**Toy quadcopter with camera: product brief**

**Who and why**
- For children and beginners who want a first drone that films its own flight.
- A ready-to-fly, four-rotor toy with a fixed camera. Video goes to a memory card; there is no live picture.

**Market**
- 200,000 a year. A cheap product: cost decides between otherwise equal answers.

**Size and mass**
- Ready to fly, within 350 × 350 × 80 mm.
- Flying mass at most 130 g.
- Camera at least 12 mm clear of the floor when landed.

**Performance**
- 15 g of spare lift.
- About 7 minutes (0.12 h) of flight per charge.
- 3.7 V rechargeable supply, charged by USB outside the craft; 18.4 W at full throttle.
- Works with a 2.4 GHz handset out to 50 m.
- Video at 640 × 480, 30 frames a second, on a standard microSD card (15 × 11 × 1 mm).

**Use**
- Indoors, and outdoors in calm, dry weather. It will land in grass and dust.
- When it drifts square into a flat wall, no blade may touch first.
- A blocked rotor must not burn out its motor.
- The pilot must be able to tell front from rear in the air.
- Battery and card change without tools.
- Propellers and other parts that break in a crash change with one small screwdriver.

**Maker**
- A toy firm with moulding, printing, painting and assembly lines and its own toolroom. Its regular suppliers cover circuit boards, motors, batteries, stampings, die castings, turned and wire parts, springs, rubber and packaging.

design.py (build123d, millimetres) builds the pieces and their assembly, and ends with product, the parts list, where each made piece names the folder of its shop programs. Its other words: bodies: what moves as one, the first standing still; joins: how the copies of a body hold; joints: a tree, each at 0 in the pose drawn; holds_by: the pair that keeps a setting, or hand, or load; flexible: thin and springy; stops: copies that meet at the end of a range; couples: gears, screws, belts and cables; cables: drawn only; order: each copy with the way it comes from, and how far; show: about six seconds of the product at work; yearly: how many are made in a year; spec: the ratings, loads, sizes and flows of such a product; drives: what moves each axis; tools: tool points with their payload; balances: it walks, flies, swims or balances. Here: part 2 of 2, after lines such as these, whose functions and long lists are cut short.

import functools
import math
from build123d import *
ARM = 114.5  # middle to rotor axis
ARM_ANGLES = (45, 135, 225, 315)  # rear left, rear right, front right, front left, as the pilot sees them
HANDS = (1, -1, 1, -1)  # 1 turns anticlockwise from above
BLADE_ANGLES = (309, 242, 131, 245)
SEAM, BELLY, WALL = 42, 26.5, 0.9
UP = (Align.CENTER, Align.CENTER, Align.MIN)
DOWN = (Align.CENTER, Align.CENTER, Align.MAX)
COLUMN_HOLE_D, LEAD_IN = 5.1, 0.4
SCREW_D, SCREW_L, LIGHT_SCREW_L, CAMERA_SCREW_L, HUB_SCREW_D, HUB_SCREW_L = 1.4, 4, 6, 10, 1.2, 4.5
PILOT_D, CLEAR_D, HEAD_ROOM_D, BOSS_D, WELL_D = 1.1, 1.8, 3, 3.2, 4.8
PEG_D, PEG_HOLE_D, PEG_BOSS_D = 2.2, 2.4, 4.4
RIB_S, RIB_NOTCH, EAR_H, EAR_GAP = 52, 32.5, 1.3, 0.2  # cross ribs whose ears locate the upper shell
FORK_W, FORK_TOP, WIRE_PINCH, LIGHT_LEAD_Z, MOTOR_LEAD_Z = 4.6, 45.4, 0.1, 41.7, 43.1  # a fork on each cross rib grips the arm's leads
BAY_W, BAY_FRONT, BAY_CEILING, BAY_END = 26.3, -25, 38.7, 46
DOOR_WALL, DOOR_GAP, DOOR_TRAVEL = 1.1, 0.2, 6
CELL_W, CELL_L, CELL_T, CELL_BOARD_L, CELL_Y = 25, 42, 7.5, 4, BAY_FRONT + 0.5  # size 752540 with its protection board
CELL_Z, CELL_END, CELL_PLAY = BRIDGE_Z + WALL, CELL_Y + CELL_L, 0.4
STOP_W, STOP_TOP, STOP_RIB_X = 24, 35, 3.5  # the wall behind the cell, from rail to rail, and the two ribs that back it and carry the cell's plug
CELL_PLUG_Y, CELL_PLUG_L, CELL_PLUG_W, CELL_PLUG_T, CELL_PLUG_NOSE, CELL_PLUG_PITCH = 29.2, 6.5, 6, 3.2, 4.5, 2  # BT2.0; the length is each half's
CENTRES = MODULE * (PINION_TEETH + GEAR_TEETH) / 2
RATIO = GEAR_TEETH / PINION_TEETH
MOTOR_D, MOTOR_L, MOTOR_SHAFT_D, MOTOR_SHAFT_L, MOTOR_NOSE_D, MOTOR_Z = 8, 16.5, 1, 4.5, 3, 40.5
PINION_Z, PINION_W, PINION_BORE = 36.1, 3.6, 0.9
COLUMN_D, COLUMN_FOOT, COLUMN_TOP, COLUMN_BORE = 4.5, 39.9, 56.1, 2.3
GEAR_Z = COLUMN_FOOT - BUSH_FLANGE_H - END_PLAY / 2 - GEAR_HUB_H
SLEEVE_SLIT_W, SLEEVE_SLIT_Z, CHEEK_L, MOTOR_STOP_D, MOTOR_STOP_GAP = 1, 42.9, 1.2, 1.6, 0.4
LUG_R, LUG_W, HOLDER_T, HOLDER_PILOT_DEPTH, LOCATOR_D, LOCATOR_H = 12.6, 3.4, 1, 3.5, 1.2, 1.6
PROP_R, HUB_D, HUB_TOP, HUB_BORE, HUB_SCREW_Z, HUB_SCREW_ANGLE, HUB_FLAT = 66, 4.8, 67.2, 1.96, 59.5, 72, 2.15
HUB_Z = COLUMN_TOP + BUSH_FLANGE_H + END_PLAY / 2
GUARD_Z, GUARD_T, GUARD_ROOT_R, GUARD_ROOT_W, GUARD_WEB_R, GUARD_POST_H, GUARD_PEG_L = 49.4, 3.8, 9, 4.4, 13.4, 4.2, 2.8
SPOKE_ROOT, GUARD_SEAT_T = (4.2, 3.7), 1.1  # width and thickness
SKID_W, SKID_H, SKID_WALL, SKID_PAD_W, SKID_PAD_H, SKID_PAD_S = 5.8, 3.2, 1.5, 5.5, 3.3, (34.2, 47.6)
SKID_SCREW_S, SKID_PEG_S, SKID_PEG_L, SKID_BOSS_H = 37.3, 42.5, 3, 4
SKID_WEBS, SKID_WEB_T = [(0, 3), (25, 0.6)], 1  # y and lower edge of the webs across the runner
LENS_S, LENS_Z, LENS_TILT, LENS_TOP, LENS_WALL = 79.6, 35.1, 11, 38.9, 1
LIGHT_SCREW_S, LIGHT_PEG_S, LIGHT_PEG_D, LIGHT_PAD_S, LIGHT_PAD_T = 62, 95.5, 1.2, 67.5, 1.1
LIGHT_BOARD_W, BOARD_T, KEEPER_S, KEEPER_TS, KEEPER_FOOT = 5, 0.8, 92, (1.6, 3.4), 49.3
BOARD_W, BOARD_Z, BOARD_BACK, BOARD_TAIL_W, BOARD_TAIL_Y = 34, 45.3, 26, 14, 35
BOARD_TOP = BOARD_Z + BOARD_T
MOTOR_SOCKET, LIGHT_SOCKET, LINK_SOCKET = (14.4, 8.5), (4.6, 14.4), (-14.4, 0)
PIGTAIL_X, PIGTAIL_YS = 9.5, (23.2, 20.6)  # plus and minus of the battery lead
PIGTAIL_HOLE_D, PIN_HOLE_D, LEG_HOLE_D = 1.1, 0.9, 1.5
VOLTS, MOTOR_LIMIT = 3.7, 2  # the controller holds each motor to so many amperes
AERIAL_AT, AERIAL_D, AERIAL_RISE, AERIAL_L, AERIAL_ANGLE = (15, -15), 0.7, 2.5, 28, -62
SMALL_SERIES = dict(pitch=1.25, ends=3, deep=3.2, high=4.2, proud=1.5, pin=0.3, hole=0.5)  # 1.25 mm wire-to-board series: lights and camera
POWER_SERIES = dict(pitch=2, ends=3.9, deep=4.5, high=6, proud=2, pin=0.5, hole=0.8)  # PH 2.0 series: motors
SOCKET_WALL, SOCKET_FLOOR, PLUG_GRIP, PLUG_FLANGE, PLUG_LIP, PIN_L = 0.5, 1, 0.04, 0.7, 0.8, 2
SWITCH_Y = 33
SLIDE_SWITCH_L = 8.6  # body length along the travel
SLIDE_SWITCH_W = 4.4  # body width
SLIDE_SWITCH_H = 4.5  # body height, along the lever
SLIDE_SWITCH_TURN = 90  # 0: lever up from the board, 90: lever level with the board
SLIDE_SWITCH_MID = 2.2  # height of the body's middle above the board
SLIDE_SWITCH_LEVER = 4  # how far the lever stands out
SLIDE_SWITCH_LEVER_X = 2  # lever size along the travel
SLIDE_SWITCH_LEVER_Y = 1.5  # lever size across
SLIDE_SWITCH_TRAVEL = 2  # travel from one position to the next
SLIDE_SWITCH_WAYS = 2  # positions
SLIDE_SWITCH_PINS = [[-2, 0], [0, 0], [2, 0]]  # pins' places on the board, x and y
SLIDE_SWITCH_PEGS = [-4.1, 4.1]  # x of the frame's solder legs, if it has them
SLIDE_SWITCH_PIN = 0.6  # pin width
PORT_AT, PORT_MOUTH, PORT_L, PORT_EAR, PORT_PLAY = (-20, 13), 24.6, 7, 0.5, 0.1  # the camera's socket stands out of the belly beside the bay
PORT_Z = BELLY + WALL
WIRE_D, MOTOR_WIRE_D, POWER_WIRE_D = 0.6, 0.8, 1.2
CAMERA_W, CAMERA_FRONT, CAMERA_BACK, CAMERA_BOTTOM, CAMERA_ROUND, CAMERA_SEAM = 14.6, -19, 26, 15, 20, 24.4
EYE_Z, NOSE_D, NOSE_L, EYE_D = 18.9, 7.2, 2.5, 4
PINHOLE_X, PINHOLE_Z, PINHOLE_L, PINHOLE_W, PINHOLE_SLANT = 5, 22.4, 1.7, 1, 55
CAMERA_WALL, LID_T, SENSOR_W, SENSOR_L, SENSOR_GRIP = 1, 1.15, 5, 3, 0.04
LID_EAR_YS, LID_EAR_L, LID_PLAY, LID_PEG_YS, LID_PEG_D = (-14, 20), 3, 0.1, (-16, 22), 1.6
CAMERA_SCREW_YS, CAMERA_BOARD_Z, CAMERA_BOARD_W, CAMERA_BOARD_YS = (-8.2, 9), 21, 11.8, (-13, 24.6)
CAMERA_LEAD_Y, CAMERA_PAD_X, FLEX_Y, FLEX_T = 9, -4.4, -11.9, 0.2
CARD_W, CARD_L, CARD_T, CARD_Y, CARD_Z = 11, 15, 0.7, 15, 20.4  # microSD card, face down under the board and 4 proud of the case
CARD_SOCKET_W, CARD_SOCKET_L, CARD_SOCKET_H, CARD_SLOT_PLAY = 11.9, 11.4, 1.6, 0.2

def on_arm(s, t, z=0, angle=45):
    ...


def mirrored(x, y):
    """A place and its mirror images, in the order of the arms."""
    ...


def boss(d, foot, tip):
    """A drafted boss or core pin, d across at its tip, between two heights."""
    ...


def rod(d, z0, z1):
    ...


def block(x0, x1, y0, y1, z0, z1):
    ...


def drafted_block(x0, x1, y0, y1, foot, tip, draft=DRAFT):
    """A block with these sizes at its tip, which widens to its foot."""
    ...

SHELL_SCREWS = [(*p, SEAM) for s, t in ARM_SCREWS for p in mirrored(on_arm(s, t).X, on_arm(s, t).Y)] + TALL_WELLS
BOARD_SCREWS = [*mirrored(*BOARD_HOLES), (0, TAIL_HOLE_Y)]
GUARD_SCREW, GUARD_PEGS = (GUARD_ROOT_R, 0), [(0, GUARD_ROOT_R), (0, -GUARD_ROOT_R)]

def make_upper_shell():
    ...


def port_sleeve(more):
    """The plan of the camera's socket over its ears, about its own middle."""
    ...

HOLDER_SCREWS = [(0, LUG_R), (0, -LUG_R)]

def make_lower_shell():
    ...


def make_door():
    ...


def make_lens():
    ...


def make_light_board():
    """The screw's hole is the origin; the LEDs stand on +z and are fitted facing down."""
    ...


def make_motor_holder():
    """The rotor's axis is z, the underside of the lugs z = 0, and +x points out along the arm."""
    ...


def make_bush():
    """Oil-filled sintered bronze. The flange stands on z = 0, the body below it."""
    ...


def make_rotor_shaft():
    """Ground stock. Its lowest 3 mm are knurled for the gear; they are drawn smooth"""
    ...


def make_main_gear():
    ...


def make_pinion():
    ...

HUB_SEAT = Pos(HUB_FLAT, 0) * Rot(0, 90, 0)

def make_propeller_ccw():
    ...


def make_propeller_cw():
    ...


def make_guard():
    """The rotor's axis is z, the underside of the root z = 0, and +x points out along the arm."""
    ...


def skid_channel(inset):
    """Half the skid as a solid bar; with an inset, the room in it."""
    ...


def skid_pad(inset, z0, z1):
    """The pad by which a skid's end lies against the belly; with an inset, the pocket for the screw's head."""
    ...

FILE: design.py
@functools.cache
def make_skid():
    with BuildPart() as webs:
        for y, edge in SKID_WEBS:
            add(block(0, ARM, max(y - SKID_WEB_T / 2, 0), y + SKID_WEB_T / 2, edge, edge + SKID_H))
        add(skid_channel(SKID_WALL / 2), mode=Mode.INTERSECT)
    with BuildPart() as skid:
        add(skid_channel(0))
        add(skid_pad(0, BELLY - SKID_PAD_H, BELLY))
        add(skid_channel(SKID_WALL), mode=Mode.SUBTRACT)
        add(webs.part)
        add(skid_pad(WALL, BELLY - SKID_PAD_H - 0.5, BELLY - WALL), mode=Mode.SUBTRACT)
        with Locations(on_arm(SKID_PEG_S, 0)):
            add(rod(PEG_D, BELLY, BELLY + SKID_PEG_L))
        chamfer(skid.edges().group_by(Axis.Z)[-1], 0.3)
        with Locations(on_arm(SKID_SCREW_S, 0)):
            add(rod(CLEAR_D, BELLY - WALL, BELLY), mode=Mode.SUBTRACT)
        mirror(about=Plane.XZ)
    return skid.part


# ---------------------------------------------------------------- camera

def camera_body(inset):
    """The lower half of the camera's case, as a solid or as its room."""
    lean = (CAMERA_SEAM - CAMERA_BOTTOM) * math.tan(math.radians(1.5))
    half, bottom = CAMERA_W / 2 - inset, CAMERA_BOTTOM + inset
    with BuildPart() as body:
        with BuildSketch(Plane.XZ):
            with BuildLine():
                Polyline((-half + lean / 2, CAMERA_ROUND), (-half, CAMERA_SEAM), (half, CAMERA_SEAM), (half - lean / 2, CAMERA_ROUND))
                EllipticalCenterArc((0, CAMERA_ROUND), half - lean / 2, CAMERA_ROUND - bottom, start_angle=180, arc_size=180)
            make_face()
        extrude(amount=2 * CAMERA_BACK, both=True)
        add(drafted_block(-CAMERA_W, CAMERA_W, CAMERA_FRONT + inset + lean, CAMERA_BACK - inset - lean, CAMERA_SEAM, CAMERA_BOTTOM - 0.1, 1.5), mode=Mode.INTERSECT)
        ends = [e for e in body.edges() if e.bounding_box().size.Y < 1 and e.center().Z < CAMERA_SEAM - 0.1]
        fillet(ends, 1.3 - inset)
    return body.part


CAMERA_BOARD_TOP = CAMERA_BOARD_Z + BOARD_T
SENSOR_Y = CAMERA_FRONT + CAMERA_WALL + 0.3  # front of the camera module's block


def eye_plane(y):
    return Plane.XZ.offset(-y) * Pos(0, EYE_Z)


def camera_holes():
    """The eye, and the slanted slots of the microphone and the lamp."""
    with BuildPart() as holes:
        with BuildSketch(eye_plane(SENSOR_Y)):
            Circle(EYE_D / 2 + 0.1)
            for side in (1, -1):
                with Locations((side * PINHOLE_X, PINHOLE_Z - EYE_Z)):
                    SlotOverall(PINHOLE_L, PINHOLE_W, rotation=-side * PINHOLE_SLANT)
        extrude(amount=2 * NOSE_L)
    return holes.part


CARD_SLOT = (CARD_Z - CARD_T - CARD_SLOT_PLAY, CARD_Z + CARD_SLOT_PLAY)  # sill in the case, lintel on the lid


def card_gate(more=0):
    """The gap in the case's back wall, from the sill of the card's slot to the rim."""
    half = CARD_W / 2 + CARD_SLOT_PLAY + more
    return drafted_block(-half, half, CAMERA_BACK - 2, CAMERA_BACK + 1, CAMERA_SEAM, CARD_SLOT[0] - more)


def card_lead_in():
    sill, lintel = CARD_SLOT
    inner, outer = CAMERA_BACK - 0.5, CAMERA_BACK + 0.1
    with BuildPart() as mouth:
        with BuildSketch(Plane.YZ):
            Polygon((inner, sill), (outer, sill - 0.6), (outer, lintel + 0.6), (inner, lintel), align=None)
        extrude(amount=CARD_W / 2 + CARD_SLOT_PLAY, both=True)
    return mouth.part


@functools.cache
def make_camera_case():
    cheek, back = (SENSOR_W - SENSOR_GRIP) / 2, SENSOR_Y + SENSOR_L
    with BuildPart() as posts:
        with Locations(*[(0, y) for y in CAMERA_SCREW_YS]):
            add(boss(BOSS_D, CAMERA_BOTTOM, CAMERA_BOARD_Z))
        with BuildSketch(Plane.XY.offset(CAMERA_BOTTOM)):  # seat of the module: two cheeks pinch its block and keep it level
            side = [(cheek + LID_T, CAMERA_FRONT), (cheek + LID_T, back + LEAD_IN), (cheek + LEAD_IN, back + LEAD_IN), (cheek, back), (cheek, SENSOR_Y)]
            Polygon(*side, *[(-x, y) for x, y in side[::-1]], align=None)
        extrude(amount=EYE_Z + SENSOR_W / 2 - CAMERA_BOTTOM)
        add(camera_body(CAMERA_WALL / 2), mode=Mode.INTERSECT)
    with BuildPart() as case:
        add(camera_body(0))
        with Locations(eye_plane(CAMERA_FRONT + CAMERA_WALL)):
            Cone(NOSE_D / 2 + 0.2, NOSE_D / 2 - 0.1, NOSE_L + CAMERA_WALL, align=UP)
        fillet(case.edges().group_by(Axis.Y)[0], 0.6)
        add(camera_body(CAMERA_WALL), mode=Mode.SUBTRACT)
        add(posts.part)
        add(camera_holes(), mode=Mode.SUBTRACT)
        with Locations(*[(0, y) for y in CAMERA_SCREW_YS]):
            add(rod(PILOT_D, CAMERA_BOTTOM + CAMERA_WALL + 0.4, CAMERA_BOARD_Z), mode=Mode.SUBTRACT)
        add([card_gate(), card_lead_in()], mode=Mode.SUBTRACT)
    return case.part


@functools.cache
def make_camera_lid():
    ceiling, ear = BELLY - LID_T, CAMERA_W / 2 - CAMERA_WALL - LID_PLAY
    with BuildPart() as lid:
        with BuildSketch(Plane.XY.offset(CAMERA_SEAM)):
            with Locations((0, (CAMERA_FRONT + CAMERA_BACK) / 2)):
                RectangleRounded(CAMERA_W, CAMERA_BACK - CAMERA_FRONT, 1.3)
        extrude(amount=BELLY - CAMERA_SEAM)
        with BuildSketch(Plane.XY.offset(CAMERA_SEAM)):
            with Locations((0, (CAMERA_FRONT + CAMERA_BACK) / 2)):
                RectangleRounded(CAMERA_W - 2 * CAMERA_WALL, CAMERA_BACK - CAMERA_FRONT - 2 * CAMERA_WALL, 0.3)
        extrude(amount=ceiling - CAMERA_SEAM, mode=Mode.SUBTRACT)
        back = SENSOR_Y + SENSOR_L
        add(drafted_block(-1.5, 1.5, back, back + CAMERA_WALL, ceiling, EYE_Z + 1))  # holds the module against its seat
        lintel = CARD_W / 2 + CARD_SLOT_PLAY - LID_PLAY
        add(drafted_block(-lintel, lintel, CAMERA_BACK - CAMERA_WALL - 0.1, CAMERA_BACK - 0.15, ceiling, CARD_SLOT[1]))  # closes the case over the card
        add(card_lead_in(), mode=Mode.SUBTRACT)
        with BuildSketch(*[Plane.XZ.offset(-y) for y in LID_EAR_YS]):  # ears that locate it in the case
            for side in (1, -1):
                outline = [(ear - LID_T, ceiling), (ear - LID_T, CAMERA_SEAM - EAR_H), (ear - LEAD_IN, CAMERA_SEAM - EAR_H), (ear, CAMERA_SEAM - EAR_H + 2 * LEAD_IN),
                           (ear, CAMERA_SEAM), (ear + CAMERA_WALL / 2, CAMERA_SEAM), (ear + CAMERA_WALL / 2, ceiling)]
                Polygon(*[(side * x, z) for x, z in outline][::side], align=None)
        extrude(amount=LID_EAR_L / 2, both=True)
        with Locations(*[(0, y) for y in LID_PEG_YS]):  # pegs that locate it on the door
            add(rod(LID_PEG_D, BELLY, BELLY + WALL))
        chamfer(lid.edges().group_by(Axis.Z)[-1], 0.3)
        with Locations(*[(0, y) for y in CAMERA_SCREW_YS]):
            add(boss(CLEAR_D + 2 * CAMERA_WALL, ceiling, CAMERA_BOARD_TOP))
            add(rod(CLEAR_D, CAMERA_BOARD_TOP, BELLY), mode=Mode.SUBTRACT)
        add(block(-CAMERA_W, -CAMERA_W / 2 + CAMERA_WALL, CAMERA_LEAD_Y - 2, CAMERA_LEAD_Y + 2, CAMERA_SEAM, CAMERA_SEAM + WIRE_D), mode=Mode.SUBTRACT)
    return lid.part


def make_camera_board():
    with BuildPart() as board:
        with BuildSketch():
            with Locations((0, sum(CAMERA_BOARD_YS) / 2)):
                RectangleRounded(CAMERA_BOARD_W, CAMERA_BOARD_YS[1] - CAMERA_BOARD_YS[0], 1)
            with Locations(*[(0, y) for y in CAMERA_SCREW_YS]):
                Circle(CLEAR_D / 2, mode=Mode.SUBTRACT)
        extrude(amount=BOARD_T)
    return board.part


def make_camera_module():
    """It looks along +z; the front of its block is z = 0."""
    reach = SENSOR_Y - CAMERA_FRONT + NOSE_L - 0.2
    with BuildPart() as module:
        Box(SENSOR_W, SENSOR_W, SENSOR_L, align=DOWN)
        chamfer(module.edges().filter_by(Axis.Z), 0.8)
        Cylinder(EYE_D / 2, reach, align=UP)
        with Locations((0, 0, reach)):
            Cone(0.6, 1.3, 0.5, align=DOWN, mode=Mode.SUBTRACT)
    return module.part


def make_memory_card():
    """microSD: its contact end is y = 0."""
    with BuildPart() as card:
        with BuildSketch():
            x = CARD_W / 2
            Polygon((x, 0), (x, CARD_L), (-x, CARD_L), (-x, 6.4), (1.3 - x, 5.1), (1.3 - x, 0), align=None)
        extrude(amount=CARD_T)
        add(block(1 - x, x - 1, CARD_L - 1, CARD_L, CARD_T, 1))  # ridge for the fingernail
    return card.part


def make_card_socket():
    """It stands on z = 0, and the card stops at y = 0; its shell guides the card from a flared mouth."""
    floor, half, mouth = CAMERA_BOARD_Z - CARD_Z, CARD_W / 2, CAMERA_BOARD_YS[1] - CARD_Y
    with BuildPart() as header:
        add(block(-CARD_SOCKET_W / 2, CARD_SOCKET_W / 2, mouth - CARD_SOCKET_L, mouth, 0, CARD_SOCKET_H))
        add(block(-half - 0.05, half + 0.05, 0, mouth, floor + PLUG_GRIP / 2, floor + CARD_T), mode=Mode.SUBTRACT)
        for y, flare in ((mouth - 0.8, 0), (mouth, 2 * CARD_SLOT_PLAY + 0.05)):
            with BuildSketch(Plane.XZ.offset(-y)):
                with Locations((0, floor + CARD_T / 2)):
                    Rectangle(CARD_W + 0.1 + flare, CARD_T + flare)
        loft(mode=Mode.SUBTRACT)
    return header.part


# ---------------------------------------------------------------- flight board and bought parts

def pin_places(series, ways):
    return [(k - (ways - 1) / 2) * series["pitch"] for k in range(ways)]


MOTOR_SOCKETS = [Location((x, y, 0), (0, 0, 90 if x > 0 else -90)) for x, y in mirrored(*MOTOR_SOCKET)]
LIGHT_SOCKETS = [Location((x, y, 0), (0, 0, 180 if y > 0 else 0)) for x, y in mirrored(*LIGHT_SOCKET)]
LINK_PLACE = Location((*LINK_SOCKET, 0), (0, 0, -90))


def make_flight_board():
    with BuildPart() as board:
        with BuildSketch() as outline:
            with Locations((0, BOARD_BACK)):
                Rectangle(BOARD_W, BOARD_W / 2 + BOARD_BACK, align=(Align.CENTER, Align.MAX))
            Rectangle(BOARD_TAIL_W, BOARD_TAIL_Y, align=(Align.CENTER, Align.MIN))
            fillet(outline.vertices(), 1)
            with Locations(*BOARD_SCREWS):
                Circle(CLEAR_D / 2, mode=Mode.SUBTRACT)
            for places, series, ways in ((MOTOR_SOCKETS, POWER_SERIES, 2), (LIGHT_SOCKETS, SMALL_SERIES, 2), ([LINK_PLACE], SMALL_SERIES, 3)):
                with Locations(*places), Locations(*[(x, 0) for x in pin_places(series, ways)]):
                    Circle(series["hole"] / 2, mode=Mode.SUBTRACT)
            with Locations(*[(PIGTAIL_X, y) for y in PIGTAIL_YS]):
                Circle(PIGTAIL_HOLE_D / 2, mode=Mode.SUBTRACT)
            with Locations(*[(x, SWITCH_Y) for x, _ in SLIDE_SWITCH_PINS], AERIAL_AT):
                Circle(PIN_HOLE_D / 2, mode=Mode.SUBTRACT)
            with Locations(*[(x, SWITCH_Y) for x in SLIDE_SWITCH_PEGS]):
                Circle(LEG_HOLE_D / 2, mode=Mode.SUBTRACT)
        extrude(amount=BOARD_T)
    return board.part


def socket(series, ways, pins=True):
    """A shrouded header on z = 0, open to +z, with a keyway in its -y wall."""
    length = series["ends"] + (ways - 1) * series["pitch"]
    with BuildPart() as header:
        Box(length, series["deep"], series["high"], align=UP)
        with Locations((0, 0, SOCKET_FLOOR)):
            Box(length - 2 * SOCKET_WALL, series["deep"] - 2 * SOCKET_WALL, series["high"], align=UP, mode=Mode.SUBTRACT)
            with Locations((0, -series["deep"] / 2, 1)):
                Box(series["pitch"], 4 * SOCKET_WALL, series["high"], align=UP, mode=Mode.SUBTRACT)
        if pins:
            with Locations(*[(x, 0) for x in pin_places(series, ways)]):
                Box(series["pin"], series["pin"], PIN_L, align=DOWN)
    return header.part


def plug(series, ways, lip=0):
    """The crimp housing that goes in such a socket, in the socket's coordinates; a lip carries its flange round the broad faces."""
    length, high = series["ends"] + (ways - 1) * series["pitch"], series["high"] + series["proud"] - SOCKET_FLOOR
    with BuildPart() as housing:
        with Locations((0, 0, SOCKET_FLOOR)):
            Box(length - 2 * SOCKET_WALL + PLUG_GRIP, series["deep"] - 2 * SOCKET_WALL, high, align=UP)
            chamfer(housing.edges().group_by(Axis.Z)[0], 0.3)
            with Locations((0, SOCKET_WALL - series["deep"] / 2, 1.2)):
                Box(series["pitch"] - 0.2, SOCKET_WALL, high - 1.2, align=UP)
            with Locations((0, 0, high)):  # flange to pull it by
                Box(length + 0.6, series["deep"] - 2 * SOCKET_WALL + 2 * lip, PLUG_FLANGE, align=DOWN)
    return housing.part


def make_light_socket():
    return socket(SMALL_SERIES, 2)


def make_light_plug():
    return plug(SMALL_SERIES, 2)


def make_motor_socket():
    return socket(POWER_SERIES, 2)


def make_motor_plug():
    return plug(POWER_SERIES, 2)


def make_link_socket():
    return socket(SMALL_SERIES, 3)


def make_camera_socket():
    """An in-line socket: its crimps lie behind the floor, in a body with two mounting ears."""
    _, deep, _, long = port_sleeve(0)
    mouth = SMALL_SERIES["high"]
    with BuildPart() as housing:
        add(socket(SMALL_SERIES, 3, pins=False))
        add(block(-long, long, -deep, deep, mouth - PORT_L, 0))
        for side in (1, -1):
            add(block(side * (long - PORT_EAR), side * long, -deep, deep, 0, mouth + PORT_MOUTH - PORT_Z))
    return housing.part


def make_camera_plug():
    return plug(SMALL_SERIES, 3, PLUG_LIP)


def cell_plug_nose(more):
    """The keyed nose of the battery plug, from the mating face toward -x."""
    with BuildPart() as nose:
        with BuildSketch(Plane.YZ) as section:
            Rectangle(CELL_PLUG_W - 2 * SOCKET_WALL + more, CELL_PLUG_T - 2 * SOCKET_WALL)
            chamfer(section.vertices().group_by(Axis.Y)[-1], 0.7)
        extrude(amount=-CELL_PLUG_NOSE)
    return nose.part


def cell_plug_body(way):
    """One half of the battery connector, with a groove in each side for the fingers; the halves meet at x = 0."""
    with BuildPart() as body:
        add(block(0, way * CELL_PLUG_L, -CELL_PLUG_W / 2, CELL_PLUG_W / 2, -CELL_PLUG_T / 2, CELL_PLUG_T / 2))
        with Locations(*[(way * (CELL_PLUG_L - 1.2), side * (CELL_PLUG_W / 2 + 0.4)) for side in (1, -1)]):
            Cylinder(0.7, CELL_PLUG_T, mode=Mode.SUBTRACT)
    return body.part


def make_cell_socket():
    with BuildPart() as housing:
        add(cell_plug_body(-1))
        add(cell_plug_nose(0), mode=Mode.SUBTRACT)
    return housing.part


def make_cell_plug():
    with BuildPart() as housing:
        add(cell_plug_body(1))
        add(cell_plug_nose(PLUG_GRIP))
    return housing.part


def make_cell():
    pouch = CELL_L - CELL_BOARD_L
    with BuildPart() as cell:
        add(block(-CELL_W / 2, CELL_W / 2, 0, pouch, 0, CELL_T))
        fillet(cell.edges().filter_by(Axis.Y), CELL_T * 0.3)
        add(block(1 - CELL_W / 2, CELL_W / 2 - 1, pouch, CELL_L, 0.7, CELL_T - 0.7))  # protection board under tape
    return cell.part


def make_slide_switch_body():
    run = SLIDE_SWITCH_TRAVEL * (SLIDE_SWITCH_WAYS - 1)
    with BuildPart() as body:
        with Locations(Location((0, 0, SLIDE_SWITCH_MID), (SLIDE_SWITCH_TURN, 0, 0))):
            Box(SLIDE_SWITCH_L - 0.4, SLIDE_SWITCH_W - 0.4, SLIDE_SWITCH_H)  # base
            with Locations((0, 0, 0.4)):
                Box(SLIDE_SWITCH_L, SLIDE_SWITCH_W, SLIDE_SWITCH_H - 0.8)  # steel frame folded round it
            with Locations((0, 0, SLIDE_SWITCH_H / 2)):
                Box(SLIDE_SWITCH_LEVER_X + run + 0.2, SLIDE_SWITCH_LEVER_Y + 0.2, 2, mode=Mode.SUBTRACT)
        with Locations(*[(x, y, -1.2) for x, y in SLIDE_SWITCH_PINS]):
            Box(SLIDE_SWITCH_PIN, 0.4, 4)
        for x in SLIDE_SWITCH_PEGS:
            with Locations((x, 0, -1)):
                Box(0.3, 1.1, 4)
    return body.part


def make_slide_switch_lever():
    with BuildPart() as lever:  # drawn at the -x end of its travel
        with Locations(Location((-SLIDE_SWITCH_TRAVEL * (SLIDE_SWITCH_WAYS - 1) / 2, 0, SLIDE_SWITCH_MID), (SLIDE_SWITCH_TURN, 0, 0))):
            with Locations((0, 0, SLIDE_SWITCH_H / 2 - 0.95)):
                Box(SLIDE_SWITCH_LEVER_X, SLIDE_SWITCH_LEVER_Y, SLIDE_SWITCH_LEVER + 0.95, align=(Align.CENTER, Align.CENTER, Align.MIN))
    return lever.part


def make_aerial():
    with BuildPart() as aerial:
        with BuildLine(Plane.XZ):
            FilletPolyline((0, -BOARD_T - 0.5), (0, AERIAL_RISE), (AERIAL_L, AERIAL_RISE), radius=2)
        with BuildSketch(Plane.XY.offset(-BOARD_T - 0.5)):
            Circle(AERIAL_D / 2)
        sweep()
    return aerial.part


def make_motor_can():
    """Its front face is z = 0, and the shaft points to +z."""
    with BuildPart() as can:
        Cylinder(MOTOR_D / 2, MOTOR_L, align=DOWN)
        fillet(can.edges().group_by(Axis.Z)[-1], 0.4)
        Cylinder(MOTOR_NOSE_D / 2, 0.5, align=UP)
        add(rod(MOTOR_SHAFT_D + 0.06, 2 - MOTOR_L, 0.5), mode=Mode.SUBTRACT)
    return can.part


def make_motor_shaft():
    with BuildPart() as shaft:
        add(rod(MOTOR_SHAFT_D, 3 - MOTOR_L, MOTOR_SHAFT_L))
        chamfer(shaft.edges().group_by(Axis.Z)[-1], 0.1)
    return shaft.part


LEAD_X, LEAD_Y, LEAD_DROP = -(MOTOR_D + MOTOR_WIRE_D) / 2 - 0.03, MOTOR_WIRE_D / 2 + 0.03, 1


def make_motor_leads():
    """The two leads, from the rear cap over the can's rim; they go on as cables."""
    cap, over = -MOTOR_L, -0.55 - MOTOR_L
    with BuildPart() as leads:
        for side in (1, -1):
            start, end = (0, side * MOTOR_D / 5), (LEAD_X, side * LEAD_Y)
            with BuildLine():
                FilletPolyline((*start, cap), (*start, over), (*end, over), (*end, LEAD_DROP - MOTOR_L), radius=0.5)
            with BuildSketch(Plane.XY.offset(cap)):
                with Locations(start):
                    Circle(MOTOR_WIRE_D / 2)
            sweep()
    return leads.part


def tapping_screw(d, length):
    """Pan head with a cross recess; the head bears on z = 0."""
    with BuildPart() as screw:
        with BuildSketch(Plane.XZ):
            Polygon((0, -length), (0.1 * d, -length), (d / 2, 0.8 * d - length), (d / 2, 0), (0.95 * d, 0), (0.95 * d, 0.48 * d), (0.66 * d, 0.82 * d), (0, 0.82 * d), align=None)
        revolve(axis=Axis.Z)
        with Locations((0, 0, 0.82 * d)):
            for turn in (0, 90):
                Box(1.1 * d, 0.22 * d, 0.5 * d, rotation=(0, 0, turn), align=DOWN, mode=Mode.SUBTRACT)
    return screw.part


def make_screw():
    return tapping_screw(SCREW_D, SCREW_L)


def make_light_screw():
    return tapping_screw(SCREW_D, LIGHT_SCREW_L)


def make_camera_screw():
    return tapping_screw(SCREW_D, CAMERA_SCREW_L)


def make_hub_screw():
    return tapping_screw(HUB_SCREW_D, HUB_SCREW_L)


# ---------------------------------------------------------------- assembly

FLIP = Rot(180, 0, 0)
ARM_FRAMES = [Rot(0, 0, angle) for angle in ARM_ANGLES]
PODS = [frame * Pos(ARM, 0) for frame in ARM_FRAMES]
ROTORS = [Pos(pod.position) * Rot(0, 0, angle) for pod, angle in zip(PODS, BLADE_ANGLES)]
SPINDLES = [rotor * Rot(0, 0, hand * HUB_SCREW_ANGLE) for rotor, hand in zip(ROTORS, HANDS)]  # +x along the cross screw
MOTORS = [pod * Pos(-CENTRES, 0, MOTOR_Z) * FLIP for pod in PODS]
MOTOR_PLACES, LIGHT_PLACES = ([Pos(0, 0, BOARD_TOP) * place for place in places] for places in (MOTOR_SOCKETS, LIGHT_SOCKETS))
LINK_AT = Pos(0, 0, BOARD_TOP) * LINK_PLACE
PORT_PLACE = Pos(*PORT_AT, PORT_MOUTH + SMALL_SERIES["high"]) * FLIP
CELL_PLUG_Z = STOP_TOP + CELL_PLUG_T / 2
SWITCH_AT = Pos(0, SWITCH_Y, BOARD_Z) * FLIP

if __name__ == "__main__":
    lens, light_board, holder, bush, shaft = make_lens(), make_light_board(), make_motor_holder(), make_bush(), make_rotor_shaft()
    gear, pinion, guard, skid = make_main_gear(), make_pinion(), make_guard(), make_skid()
    can, motor_shaft, leads = make_motor_can(), make_motor_shaft(), make_motor_leads()
    motor_socket, motor_plug, light_socket, light_plug = make_motor_socket(), make_motor_plug(), make_light_socket(), make_light_plug()
    camera_plug = make_camera_plug()
    screw, light_screw, camera_screw, hub_screw = make_screw(), make_light_screw(), make_camera_screw(), make_hub_screw()
    assembly = Compound(children=[
        Location() * make_lower_shell(),  # Lower shell-1
        Location() * make_upper_shell(),  # Upper shell-1
        Location() * make_door(),  # Battery door-1
        *[frame * Pos(LENS_S, 0, LENS_Z) * lens for frame in ARM_FRAMES[:2]],  # Rear lens
        *[frame * Pos(LENS_S, 0, LENS_Z) * lens for frame in ARM_FRAMES[2:]],  # Front lens
        *[frame * Pos(LIGHT_SCREW_S, 0, LENS_TOP + BOARD_T) * FLIP * light_board for frame in ARM_FRAMES],  # Light board
        *[pod * Pos(0, 0, SEAM) * holder for pod in PODS],  # Motor holder
        *[pod * end * bush for end in (Pos(0, 0, COLUMN_TOP), Pos(0, 0, COLUMN_FOOT) * FLIP) for pod in PODS],  # Bush
        *[place * can for place in MOTORS],  # Motor can
        *[place * motor_shaft for place in MOTORS],  # Motor shaft
        *[place * leads for place in MOTORS],  # Motor leads
        *[pod * Pos(-CENTRES, 0, PINION_Z) * pinion for pod in PODS],  # Pinion
        *[pod * Pos(0, 0, GEAR_Z) * gear for pod in PODS],  # Main gear
        *[spindle * Pos(0, 0, GEAR_Z) * shaft for spindle in SPINDLES],  # Rotor shaft
        *[rotor * Pos(0, 0, HUB_Z) * make_propeller_ccw() for rotor in ROTORS[0::2]],  # Propeller CCW
        *[rotor * Pos(0, 0, HUB_Z) * make_propeller_cw() for rotor in ROTORS[1::2]],  # Propeller CW
        *[spindle * Pos(0, 0, HUB_SCREW_Z) * HUB_SEAT * hub_screw for spindle in SPINDLES],  # Hub screw
        *[pod * Pos(0, 0, GUARD_Z) * guard for pod in PODS],  # Guard
        *[Rot(0, 0, turn) * skid for turn in (0, 180)],  # Skid
        Pos(0, 0, BOARD_Z) * make_flight_board(),  # Flight board-1
        *[place * motor_socket for place in MOTOR_PLACES],  # Motor socket
        *[place * motor_plug for place in MOTOR_PLACES],  # Motor plug
        *[place * light_socket for place in LIGHT_PLACES],  # Lead socket
        *[place * light_plug for place in LIGHT_PLACES],  # Lead plug
        LINK_AT * make_link_socket(),  # Link socket-1
        PORT_PLACE * make_camera_socket(),  # Camera socket-1
        *[place * camera_plug for place in (LINK_AT, PORT_PLACE)],  # Camera plug
        Pos(0, CELL_PLUG_Y, CELL_PLUG_Z) * make_cell_socket(),  # Cell socket-1
        Pos(0, CELL_PLUG_Y, CELL_PLUG_Z) * make_cell_plug(),  # Cell plug-1
        SWITCH_AT * make_slide_switch_body(),  # Switch body-1
        SWITCH_AT * make_slide_switch_lever(),  # Switch lever-1
        Pos(*AERIAL_AT, BOARD_TOP) * Rot(0, 0, AERIAL_ANGLE) * make_aerial(),  # Aerial-1
        Pos(0, CELL_Y, CELL_Z) * make_cell(),  # Cell-1
        Location() * make_camera_case(),  # Camera case-1
        Location() * make_camera_lid(),  # Camera lid-1
        Pos(0, 0, CAMERA_BOARD_Z) * make_camera_board(),  # Camera board-1
        Pos(0, SENSOR_Y, EYE_Z) * Rot(90, 0, 0) * make_camera_module(),  # Camera module-1
        Pos(0, CARD_Y, CAMERA_BOARD_Z) * Rot(0, 180, 0) * make_card_socket(),  # Card socket-1
        Pos(0, CARD_Y, CARD_Z) * Rot(0, 180, 0) * make_memory_card(),  # Memory card-1
        *[Pos(0, y, BELLY + DOOR_WALL) * camera_screw for y in CAMERA_SCREW_YS],  # Camera screw
        *[Pos(x, y, z - WALL) * FLIP * screw for x, y, z in SHELL_SCREWS],  # Shell screw
        *[pod * Pos(x, y, SEAM + HOLDER_T) * screw for pod in PODS for x, y in HOLDER_SCREWS],  # Holder screw
        *[frame * Pos(LIGHT_SCREW_S, 0, LENS_TOP + BOARD_T) * light_screw for frame in ARM_FRAMES],  # Light screw
        *[Pos(x, y, BOARD_TOP) * screw for x, y in BOARD_SCREWS],  # Board screw
        *[pod * Pos(*GUARD_SCREW, GUARD_Z + GUARD_SEAT_T) * screw for pod in PODS],  # Guard screw
        *[frame * Pos(SKID_SCREW_S, 0, BELLY - WALL) * FLIP * screw for frame in ARM_FRAMES],  # Skid screw
    ])


# ---------------------------------------------------------------- leads

def lead(d, finish, *points):
    """A cable on the frame through (place, direction) pairs."""
    return {"d": d, "finish": finish, "through": [["frame", list(Vector(p)), list(Vector(w).normalized())] for p, w in points]}


def arm_lead(arm, d, finish, along_arm, over_board):
    """A lead of the rear left arm, mirrored to another: its way along the arm in s, t, z, then over the board in x, y, z."""
    kx, ky = mirrored(1, 1)[arm]
    points = [(on_arm(*p), on_arm(*w)) for p, w in along_arm] + [(Vector(p), Vector(w)) for p, w in over_board]
    return lead(d, finish, *[[(kx * v.X, ky * v.Y, v.Z) for v in point] for point in points])


PLUG_TOP, MOTOR_PLUG_TOP = (BOARD_TOP + series["high"] + series["proud"] for series in (SMALL_SERIES, POWER_SERIES))
INWARD, FALL, RISE, AFT, FORE = (-1, 0, 0), (0, 0, -1), (0, 0, 1), (0, 1, 0), (0, -1, 0)

def motor_lead(arm, side, finish):
    """Down the can, through the holder's clip and the arm's fork, to its plug."""
    s, t, bend = ARM - CENTRES + LEAD_X, side * LEAD_Y, 3.3 * MOTOR_WIRE_D
    x, y, exit_z = MOTOR_SOCKET[0], MOTOR_SOCKET[1] + side * POWER_SERIES["pitch"] / 2, SLEEVE_SLIT_Z + MOTOR_WIRE_D / 2
    return arm_lead(arm, MOTOR_WIRE_D, finish,
                    [((s, t, MOTOR_Z + MOTOR_L - LEAD_DROP), FALL), ((s, t, exit_z + bend), FALL), ((s - bend, t, exit_z), INWARD),
                     ((RIB_S + 1, t, MOTOR_LEAD_Z), INWARD), ((RIB_S - 1, t, MOTOR_LEAD_Z), INWARD)],
                    [((x + 3, y + 3, MOTOR_PLUG_TOP + 3.6), (-1, -1, 0)), ((x, y, MOTOR_PLUG_TOP), FALL)])


def light_lead(arm, side, finish):
    t, pinched = side * LIGHT_PAD_T, side * WIRE_D / 2
    x, y = LIGHT_SOCKET[0] - side * SMALL_SERIES["pitch"] / 2, LIGHT_SOCKET[1]
    return arm_lead(arm, WIRE_D, finish,
                    [((LIGHT_PAD_S, t, LENS_TOP + BOARD_T), RISE), ((LIGHT_PAD_S - 2, t, LIGHT_LEAD_Z), INWARD),
                     ((RIB_S + 1, pinched, LIGHT_LEAD_Z), INWARD), ((RIB_S - 1, pinched, LIGHT_LEAD_Z), INWARD)],
                    [((x + 3, y + 1 + side / 2, PLUG_TOP + 3.2), (-1, -0.3, 0)), ((x, y, PLUG_TOP), FALL)])


def battery_loop(way, side, z):
    """From one half of the battery connector, round a half turn into a lane behind the cell; side 1 is the outer wire."""
    x, y, lane = way * CELL_PLUG_L, CELL_PLUG_Y + side * CELL_PLUG_PITCH / 2, CELL_END + 2.6 - side * 0.65
    return [((x, y, CELL_PLUG_Z), (way, 0, 0)), ((x + way * (y - lane) / 2, (y + lane) / 2, (CELL_PLUG_Z + z) / 2), FORE), ((x, lane, z), (-way, 0, 0))]


def cell_lead(side, finish):
    """The cell's own lead, about 30 long."""
    z, x = STOP_TOP + POWER_WIRE_D * 0.7, side * 1.3 - CELL_W / 2 + 4
    loop = battery_loop(1, side, z)
    lane = loop[-1][0][1]
    return lead(POWER_WIRE_D, finish, *loop, ((x + 2.4 * (lane - CELL_END), lane, z), INWARD), ((x, CELL_END, z), (-1, -1, 0)))


def pigtail(side, y, finish):
    """The craft's battery lead, about 40 long: with the door off, the connector is drawn 12 below the belly and parted between the fingers."""
    z, bend = BAY_CEILING - POWER_WIRE_D * 0.7, 3.2 * POWER_WIRE_D
    return lead(POWER_WIRE_D, finish, *battery_loop(-1, side, z), ((PIGTAIL_X - bend, y, z), (1, 0, 0)), ((PIGTAIL_X, y, z + bend), RISE),
                ((PIGTAIL_X, y, BOARD_Z), RISE))


def link_lead(offset, finish):
    x, y, bend = *LINK_SOCKET, 3.4
    return lead(WIRE_D, finish, ((x, y + offset, PLUG_TOP), RISE), ((x - bend, y + offset, PLUG_TOP + bend), INWARD), ((x - 2 * bend, y + offset, PLUG_TOP), FALL),
                ((PORT_AT[0] + offset, PORT_AT[1], PORT_MOUTH + PORT_L), FALL))


def camera_lead(offset, finish):
    """A loop 35 long lets the door come off and hang aside with the camera plugged in. The lid's notch is as high as the wire, and grips it."""
    z, plug_z, bend, turn = CAMERA_SEAM + WIRE_D / 2, PORT_MOUTH - SMALL_SERIES["proud"], 2, 3.4
    out, back, far, y = PORT_AT[0] - offset, offset - CAMERA_W / 2 - turn - 0.5, PORT_AT[1] + 8, CAMERA_LEAD_Y + offset
    return lead(WIRE_D, finish, ((out, PORT_AT[1], plug_z), FALL), ((out, PORT_AT[1] + bend, plug_z - bend), AFT), ((out, far, plug_z - 1), AFT),
                (((out + back) / 2, far + (back - out) / 2, plug_z), (1, 0, 0)), ((back, far, plug_z + 1), FORE), ((back, CAMERA_LEAD_Y + turn, z), FORE),
                *[((x, y, z), (1, 0, 0)) for x in (-CAMERA_W / 2 - 0.5, CAMERA_PAD_X - bend)], ((CAMERA_PAD_X, y, z - bend), FALL), ((CAMERA_PAD_X, y, CAMERA_BOARD_TOP), FALL))


# ---------------------------------------------------------------- product

def copies(name, count=4, first=1):
    return [f"{name}-{k}" for k in range(first, first + count)]


def put(names, way, travel):
    return {"put": names, "from": list(way), "travel": travel}


def moulded(folder, material, finish=None):
    return {"folder": folder, "material": material, "finish": finish or "#dcdde4 plastic"}


def connector(name, grams):
    return {"bought": name, "material": "PA6", "finish": "#efe9d8 plastic", "grams": grams}


CORNERS = ("rear left", "rear right", "front right", "front left")
NUMBERED = list(enumerate(CORNERS, 1))
PROPELLERS = ("Propeller CCW-1", "Propeller CW-1", "Propeller CCW-2", "Propeller CW-2")
LENSES = copies("Rear lens", 2) + copies("Front lens", 2)
MOTOR = "coreless motor 8 x 16, shaft 1, 3.7 V, 55000 rpm, 0.6 ohm, 1.5 A"
SWITCH = "slide switch SPDT, 8.6 x 4.4, 2 mm travel, lever 4, right angle"
SCREW = {"bought": f"TAPPING {SCREW_D}x{SCREW_L}"}
LEAD_COLOURS = {1: ("white plastic", "black plastic"), -1: ("red plastic", "blue plastic")}  # by the rotor's hand
CAMERA_WIRES = list(zip(pin_places(SMALL_SERIES, 3), ("red plastic", "yellow plastic", "black plastic")))

product = {
    "name": "Toy camera quadcopter",
    "yearly": 200000,
    "pieces": {
        "Lower shell": moulded("lower_shell", "ABS"),
        "Upper shell": moulded("upper_shell", "ABS"),
        "Battery door": moulded("door", "ABS"),
        "Front lens": moulded("lens", "PC", "#f2603c plastic"),
        "Rear lens": moulded("lens", "PC", "#2fa884 plastic"),
        "Motor holder": moulded("motor_holder", "PA6"),
        "Pinion": moulded("pinion", "PA6", "#efe9d8 plastic"),
        "Main gear": moulded("main_gear", "acetal (POM)", "white plastic"),
        "Propeller CCW": moulded("propeller_ccw", "PP"),
        "Propeller CW": moulded("propeller_cw", "PP"),
        "Guard": moulded("guard", "PP", "#d6dcda plastic"),
        "Skid": moulded("skid", "PP", "#d6dcda plastic"),
        "Camera case": moulded("camera_case", "ABS"),
        "Camera lid": moulded("camera_lid", "ABS"),
        "Bush": {"bought": "miniature flanged sintered bush 2 x 3 x 2.4, flange 4 x 0.4", "material": "sintered bronze SINT-A50, oil-soaked", "finish": "bronze", "grams": 0.08},
        "Rotor shaft": {"folder": "rotor_shaft", "material": "stainless steel 304", "finish": "steel"},
        "Flight board": {"folder": "flight_board", "material": "FR4", "finish": "green plastic"},
        "Light board": {"folder": "light_board", "material": "FR4", "finish": "white plastic"},
        "Camera board": {"folder": "camera_board", "material": "FR4", "finish": "green plastic"},
        "Motor can": {"bought": MOTOR, "material": "steel, nickel plated", "finish": "nickel", "grams": 3.5},
        "Motor shaft": {"bought": MOTOR, "material": "stainless steel", "finish": "steel", "grams": 0.15},
        "Motor leads": {"bought": MOTOR, "material": "copper wire in pvc", "finish": "red plastic", "grams": 0.02, "flexible": True},
        "Cell": {"bought": "lithium polymer pouch cell 752540, 3.7 V, 550 mAh, 20 C, with protection board",
                 "material": "cell in aluminium foil", "finish": "aluminium", "grams": 15},
        "Cell socket": connector("BT2.0 in-line battery socket, two 1 mm round pins, keyed, 9 A", 0.3),
        "Cell plug": connector("BT2.0 battery plug, 2 ways, keyed, 9 A", 0.3),
        "Motor socket": connector("PH 2.0 board socket, 2 pins, keyed, 2 A", 0.12),
        "Motor plug": connector("PH 2.0 crimp plug, 2 ways, keyed, 2 A", 0.1),
        "Lead socket": connector("1.25 mm board socket, 2 pins, keyed, 1.5 A", 0.06),
        "Lead plug": connector("1.25 mm crimp plug, 2 ways, keyed, 1.5 A", 0.05),
        "Link socket": connector("1.25 mm board socket, 3 pins, keyed, 1.5 A", 0.08),
        "Camera socket": connector("1.25 mm in-line socket with mounting ears, 3 pins, keyed, 1.5 A", 0.12),
        "Camera plug": connector("1.25 mm crimp plug with pull flange, 3 ways, keyed, 1.5 A", 0.07),
        "Switch body": {"bought": SWITCH, "material": "zinc steel", "finish": "zinc steel", "grams": 0.37},
        "Switch lever": {"bought": SWITCH, "material": "pom", "finish": "black plastic", "grams": 0.04},
        "Aerial": {"bought": "quarter-wave wire aerial, 2.4 GHz, 30 mm", "material": "copper wire in pvc", "finish": "white plastic", "grams": 0.05},
        "Camera module": {"bought": "camera module 640 x 480, 30 frames a second, 8-bit parallel, lens and sensor on a flexible circuit, 2.7 to 3.0 V",
                          "material": "PC", "finish": "black plastic", "grams": 0.3},
        "Card socket": {"bought": "microSD socket, push-pull, with guiding shell, 8 contacts", "material": "PA6", "finish": "nickel", "grams": 0.3},
        "Memory card": {"bought": "microSD memory card, 4 GB", "material": "PC", "finish": "black plastic", "grams": 0.25},
        "Shell screw": SCREW, "Holder screw": SCREW, "Board screw": SCREW, "Guard screw": SCREW, "Skid screw": SCREW,
        "Light screw": {"bought": f"TAPPING {SCREW_D}x{LIGHT_SCREW_L}"},
        "Camera screw": {"bought": f"TAPPING {SCREW_D}x{CAMERA_SCREW_L}"},
        "Hub screw": {"bought": f"TAPPING {HUB_SCREW_D}x{HUB_SCREW_L}", "finish": "blackened steel"},
    },
    "bodies": {
        "frame": ["Lower shell-1"],
        **{f"{corner} rotor": [f"Rotor shaft-{k}", f"Main gear-{k}", PROPELLERS[k - 1], f"Hub screw-{k}"] for k, corner in NUMBERED},
        **{f"{corner} armature": [f"Motor shaft-{k}", f"Pinion-{k}"] for k, corner in NUMBERED},
        "switch lever": ["Switch lever-1"],
    },
    "joins": [
        *[[f"{piece}-{k + more}", f"{seat}-{k}", "press"] for k, _ in NUMBERED for piece, more, seat in (
            ("Bush", 0, "Motor holder"), ("Bush", 4, "Motor holder"), ("Motor can", 0, "Motor holder"), ("Pinion", 0, "Motor shaft"), ("Main gear", 0, "Rotor shaft"))],
        *[[propeller, f"Rotor shaft-{k}", "press"] for k, propeller in enumerate(PROPELLERS, 1)],
        *[[part, "Flight board-1", "solder"] for part in (*copies("Motor socket"), *copies("Lead socket"), "Link socket-1", "Switch body-1", "Aerial-1")],
        *[[f"{kind} plug-{k}", f"{kind} socket-{k}", "press"] for kind in ("Motor", "Lead") for k, _ in NUMBERED],
        ["Camera plug-1", "Link socket-1", "press"], ["Camera plug-2", "Camera socket-1", "press"], ["Cell plug-1", "Cell socket-1", "press"],
        ["Memory card-1", "Card socket-1", "press"], ["Card socket-1", "Camera board-1", "solder"], ["Camera socket-1", "Lower shell-1", "snap"],
        ["Cell socket-1", "Battery door-1", "rests"],  # the battery connector hangs on its leads, and lies on the door's ribs
        ["Battery door-1", "Lower shell-1", "snap"],
    ],
    "joints": [
        *[{"name": f"{corner} rotor", "type": "hinge", "on": "frame", "moves": f"{corner} rotor", "at": list(on_arm(ARM, 0, SEAM, angle)), "axis": RISE}
          for corner, angle in zip(CORNERS, ARM_ANGLES)],
        *[{"name": f"{corner} motor", "type": "hinge", "on": "frame", "moves": f"{corner} armature", "at": list(on_arm(ARM - CENTRES, 0, MOTOR_Z, angle)), "axis": RISE}
          for corner, angle in zip(CORNERS, ARM_ANGLES)],
        {"name": "power switch", "type": "slide", "on": "frame", "moves": "switch lever", "at": [0, SWITCH_Y, BOARD_Z - SLIDE_SWITCH_W / 2], "axis": [1, 0, 0],
         "range": [0, SLIDE_SWITCH_TRAVEL], "holds_by": ["Switch lever-1", "Switch body-1"]},
    ],
    "stops": [{"joint": "power switch", "at": end, "between": ["Switch lever-1", "Switch body-1"]} for end in (0, SLIDE_SWITCH_TRAVEL)],
    "couples": [{"follows": f"{corner} motor", "drive": f"{corner} rotor", "ratio": -RATIO, "between": [f"Pinion-{k}", f"Main gear-{k}"]} for k, corner in NUMBERED],
    # The 122 g hover at 4850 rpm and 3.0 mN m a rotor, with 0.9 A in each motor; the gears, 69 : 11, pass 90%. With 0.11 ohm in the supply
    # and 0.13 in each branch, full throttle gives 5500 rpm on a half-empty cell (1.3 times the weight, 1.15 with the spare load) and 6050
    # on a full one (1.55 times). Rated and peak are the torques at the motor's 1.5 A and at the controller's limit.
    "drives": [{"joint": f"{corner} rotor", "by": [f"Motor can-{k}", f"Motor shaft-{k}"], "rated": 0.0051, "peak": 0.0069, "speed": 33000, "brake": False} for k, corner in NUMBERED],
    "tools": [{"on": "Camera case-1", "at": [0, CAMERA_FRONT - NOSE_L, EYE_Z], "payload_kg": 0.015}],  # spare lift
    "balances": True,
    # Rails and loads:
    #   CELL  3.7 V, 550 mAh, 11 A at most; through the 9 A connector and two 1.2 mm leads to J1; Q7 and Q8 pass it on while the tail
    #         switch SW1 is closed, and so cut every drive
    #   VBAT  behind them: about 3.4 A in hover, 5 A at full throttle (5.9 on a full cell), 8.4 A with all four motors at their limit
    #   +2V8  from U4, 40 mA: controller U1, gyro and accelerometer U2, radio U3 with its aerial
    #   motors 1 to 4: low-side switches Q1 to Q4 with freewheel diodes, 2 A sockets J2 to J5, a pair of leads down each arm. U1 reads each
    #         current at its shunt (R13 to R16), holds it to 2 A at the start, and stops all four when one stays there for 0.2 s (a blocked rotor)
    #   arm lights, 20 mA each: Q5 in front and Q6 behind, sockets J6 to J9, which take no motor plug, a pair of leads down each arm
    #   camera, 250 mA and a trigger line: J10, the link lead to the belly socket, the camera's own lead
    #   the camera's +2V9, from its own 500 mA regulator, 220 mA: JPEG controller, its flash memory, microphone, lamp, card socket, and the
    #         module on its flexible circuit. All work from 2.7 V; VBAT stays over 3.0 V at full throttle down to a cell of 3.5 V
    #   there are no brakes, encoders or fans
    "cables": [
        *[motor_lead(arm, side, finish) for arm, hand in enumerate(HANDS) for side, finish in zip((hand, -hand), LEAD_COLOURS[hand])],
        *[light_lead(arm, side, finish) for arm, hand in enumerate(HANDS) for side, finish in ((hand, "red plastic"), (-hand, "black plastic"))],
        cell_lead(-1, "red plastic"), cell_lead(1, "black plastic"), pigtail(-1, PIGTAIL_YS[0], "red plastic"), pigtail(1, PIGTAIL_YS[1], "black plastic"),
        *[link_lead(y, finish) for y, finish in CAMERA_WIRES],
        *[camera_lead(-y, finish) for y, finish in CAMERA_WIRES],
        lead(FLEX_T, "orange plastic", ((0, SENSOR_Y + SENSOR_L, EYE_Z - 1), (0, 1, 0)), ((0, FLEX_Y, CAMERA_BOARD_Z), RISE)),
    ],
    "order": [
        {"put": ["Lower shell-1"]},
        put(LENSES, RISE, 20), put(copies("Light board"), RISE, 15), put(copies("Light screw"), RISE, 15), put(["Camera socket-1"], RISE, 25),
        *[step for k, corner in NUMBERED for step in (
            {"group": f"{corner} drive", "steps": [
                {"put": [f"Motor holder-{k}"]}, put([f"Bush-{k}"], RISE, 10), put([f"Bush-{k + 4}"], FALL, 10),
                {"group": f"{corner} motor", "steps": [{"put": [f"Motor can-{k}", f"Motor shaft-{k}", f"Motor leads-{k}"]}, put([f"Pinion-{k}"], FALL, 10)]},
                put([f"@{corner} motor"], RISE, 25)]},
            put([f"@{corner} drive"], RISE, 20))],
        put(copies("Holder screw", 8), RISE, 25),
        {"group": "flight board", "steps": [
            {"put": ["Flight board-1"]}, put([*copies("Motor socket"), *copies("Lead socket"), "Link socket-1", "Aerial-1"], RISE, 10),
            put(["Switch body-1", "Switch lever-1"], FALL, 10)]},
        put(["@flight board"], RISE, 25), put(copies("Board screw", len(BOARD_SCREWS)), RISE, 20),
        put([*copies("Motor plug"), *copies("Lead plug"), "Camera plug-1"], RISE, 15),  # the leads are then pressed into their clips and forks
        put(["Upper shell-1"], RISE, 30), put(copies("Shell screw", len(SHELL_SCREWS)), FALL, 40),
        # One corner at a time: the hub's light press keeps the spindle in until the screw is driven
        *[step for (k, corner), hand, angle in zip(NUMBERED, HANDS, BLADE_ANGLES) for step in (
            {"group": f"{corner} spindle", "steps": [{"put": [f"Rotor shaft-{k}"]}, put([f"Main gear-{k}"], FALL, 10)]},
            put([f"@{corner} spindle"], FALL, 45), put([PROPELLERS[k - 1]], RISE, 20),
            put([f"Hub screw-{k}"], Vector(1, 0).rotate(Axis.Z, angle + hand * HUB_SCREW_ANGLE), 10))],
        *[{"put": [f"Guard-{k}"], "path": [[0, 0, GUARD_PEG_L + 0.3], list(on_arm(40, 0, 0, angle))]} for k, angle in enumerate(ARM_ANGLES, 1)],
        put(copies("Guard screw"), RISE, 25),
        put(copies("Skid", 2), FALL, 15), put(copies("Skid screw"), FALL, 30),
        put(["Cell-1"], AFT, 70),
        {"group": "battery connector", "steps": [{"put": ["Cell socket-1"]}, put(["Cell plug-1"], (1, 0, 0), 10)]}, put(["@battery connector"], FALL, 25),
        {"group": "door with camera", "steps": [
            {"put": ["Camera case-1"]}, {"put": ["Camera module-1"], "path": [[0, 3.5, 0], [0, 0, 15]]},
            {"group": "camera board", "steps": [{"put": ["Camera board-1"]}, put(["Card socket-1"], FALL, 5)]}, put(["@camera board"], RISE, 15),
            put(["Camera lid-1"], RISE, 15), put(["Battery door-1"], RISE, 15), put(copies("Camera screw", 2), RISE, 25)]},
        {"put": ["@door with camera"], "path": [[0, DOOR_TRAVEL, 0], [0, 0, -45]]},
        put(["Camera plug-2"], FALL, 15), put(["Memory card-1"], AFT, 20),
    ],
    "show": [
        {"move": {"power switch": SLIDE_SWITCH_TRAVEL}, "seconds": 0.5},
        {"light": True, "seconds": 0.5},
        {"move": {f"{corner} rotor": 360 * hand for corner, hand in zip(CORNERS, HANDS)}, "seconds": 1.5},
        {"move": {f"{corner} rotor": 2880 * hand for corner, hand in zip(CORNERS, HANDS)}, "seconds": 3.5, "steady": True},
    ],
    "spec": {"grams": 105, "volts": VOLTS, "watts": 18.4, "run_hours": 0.12},
}
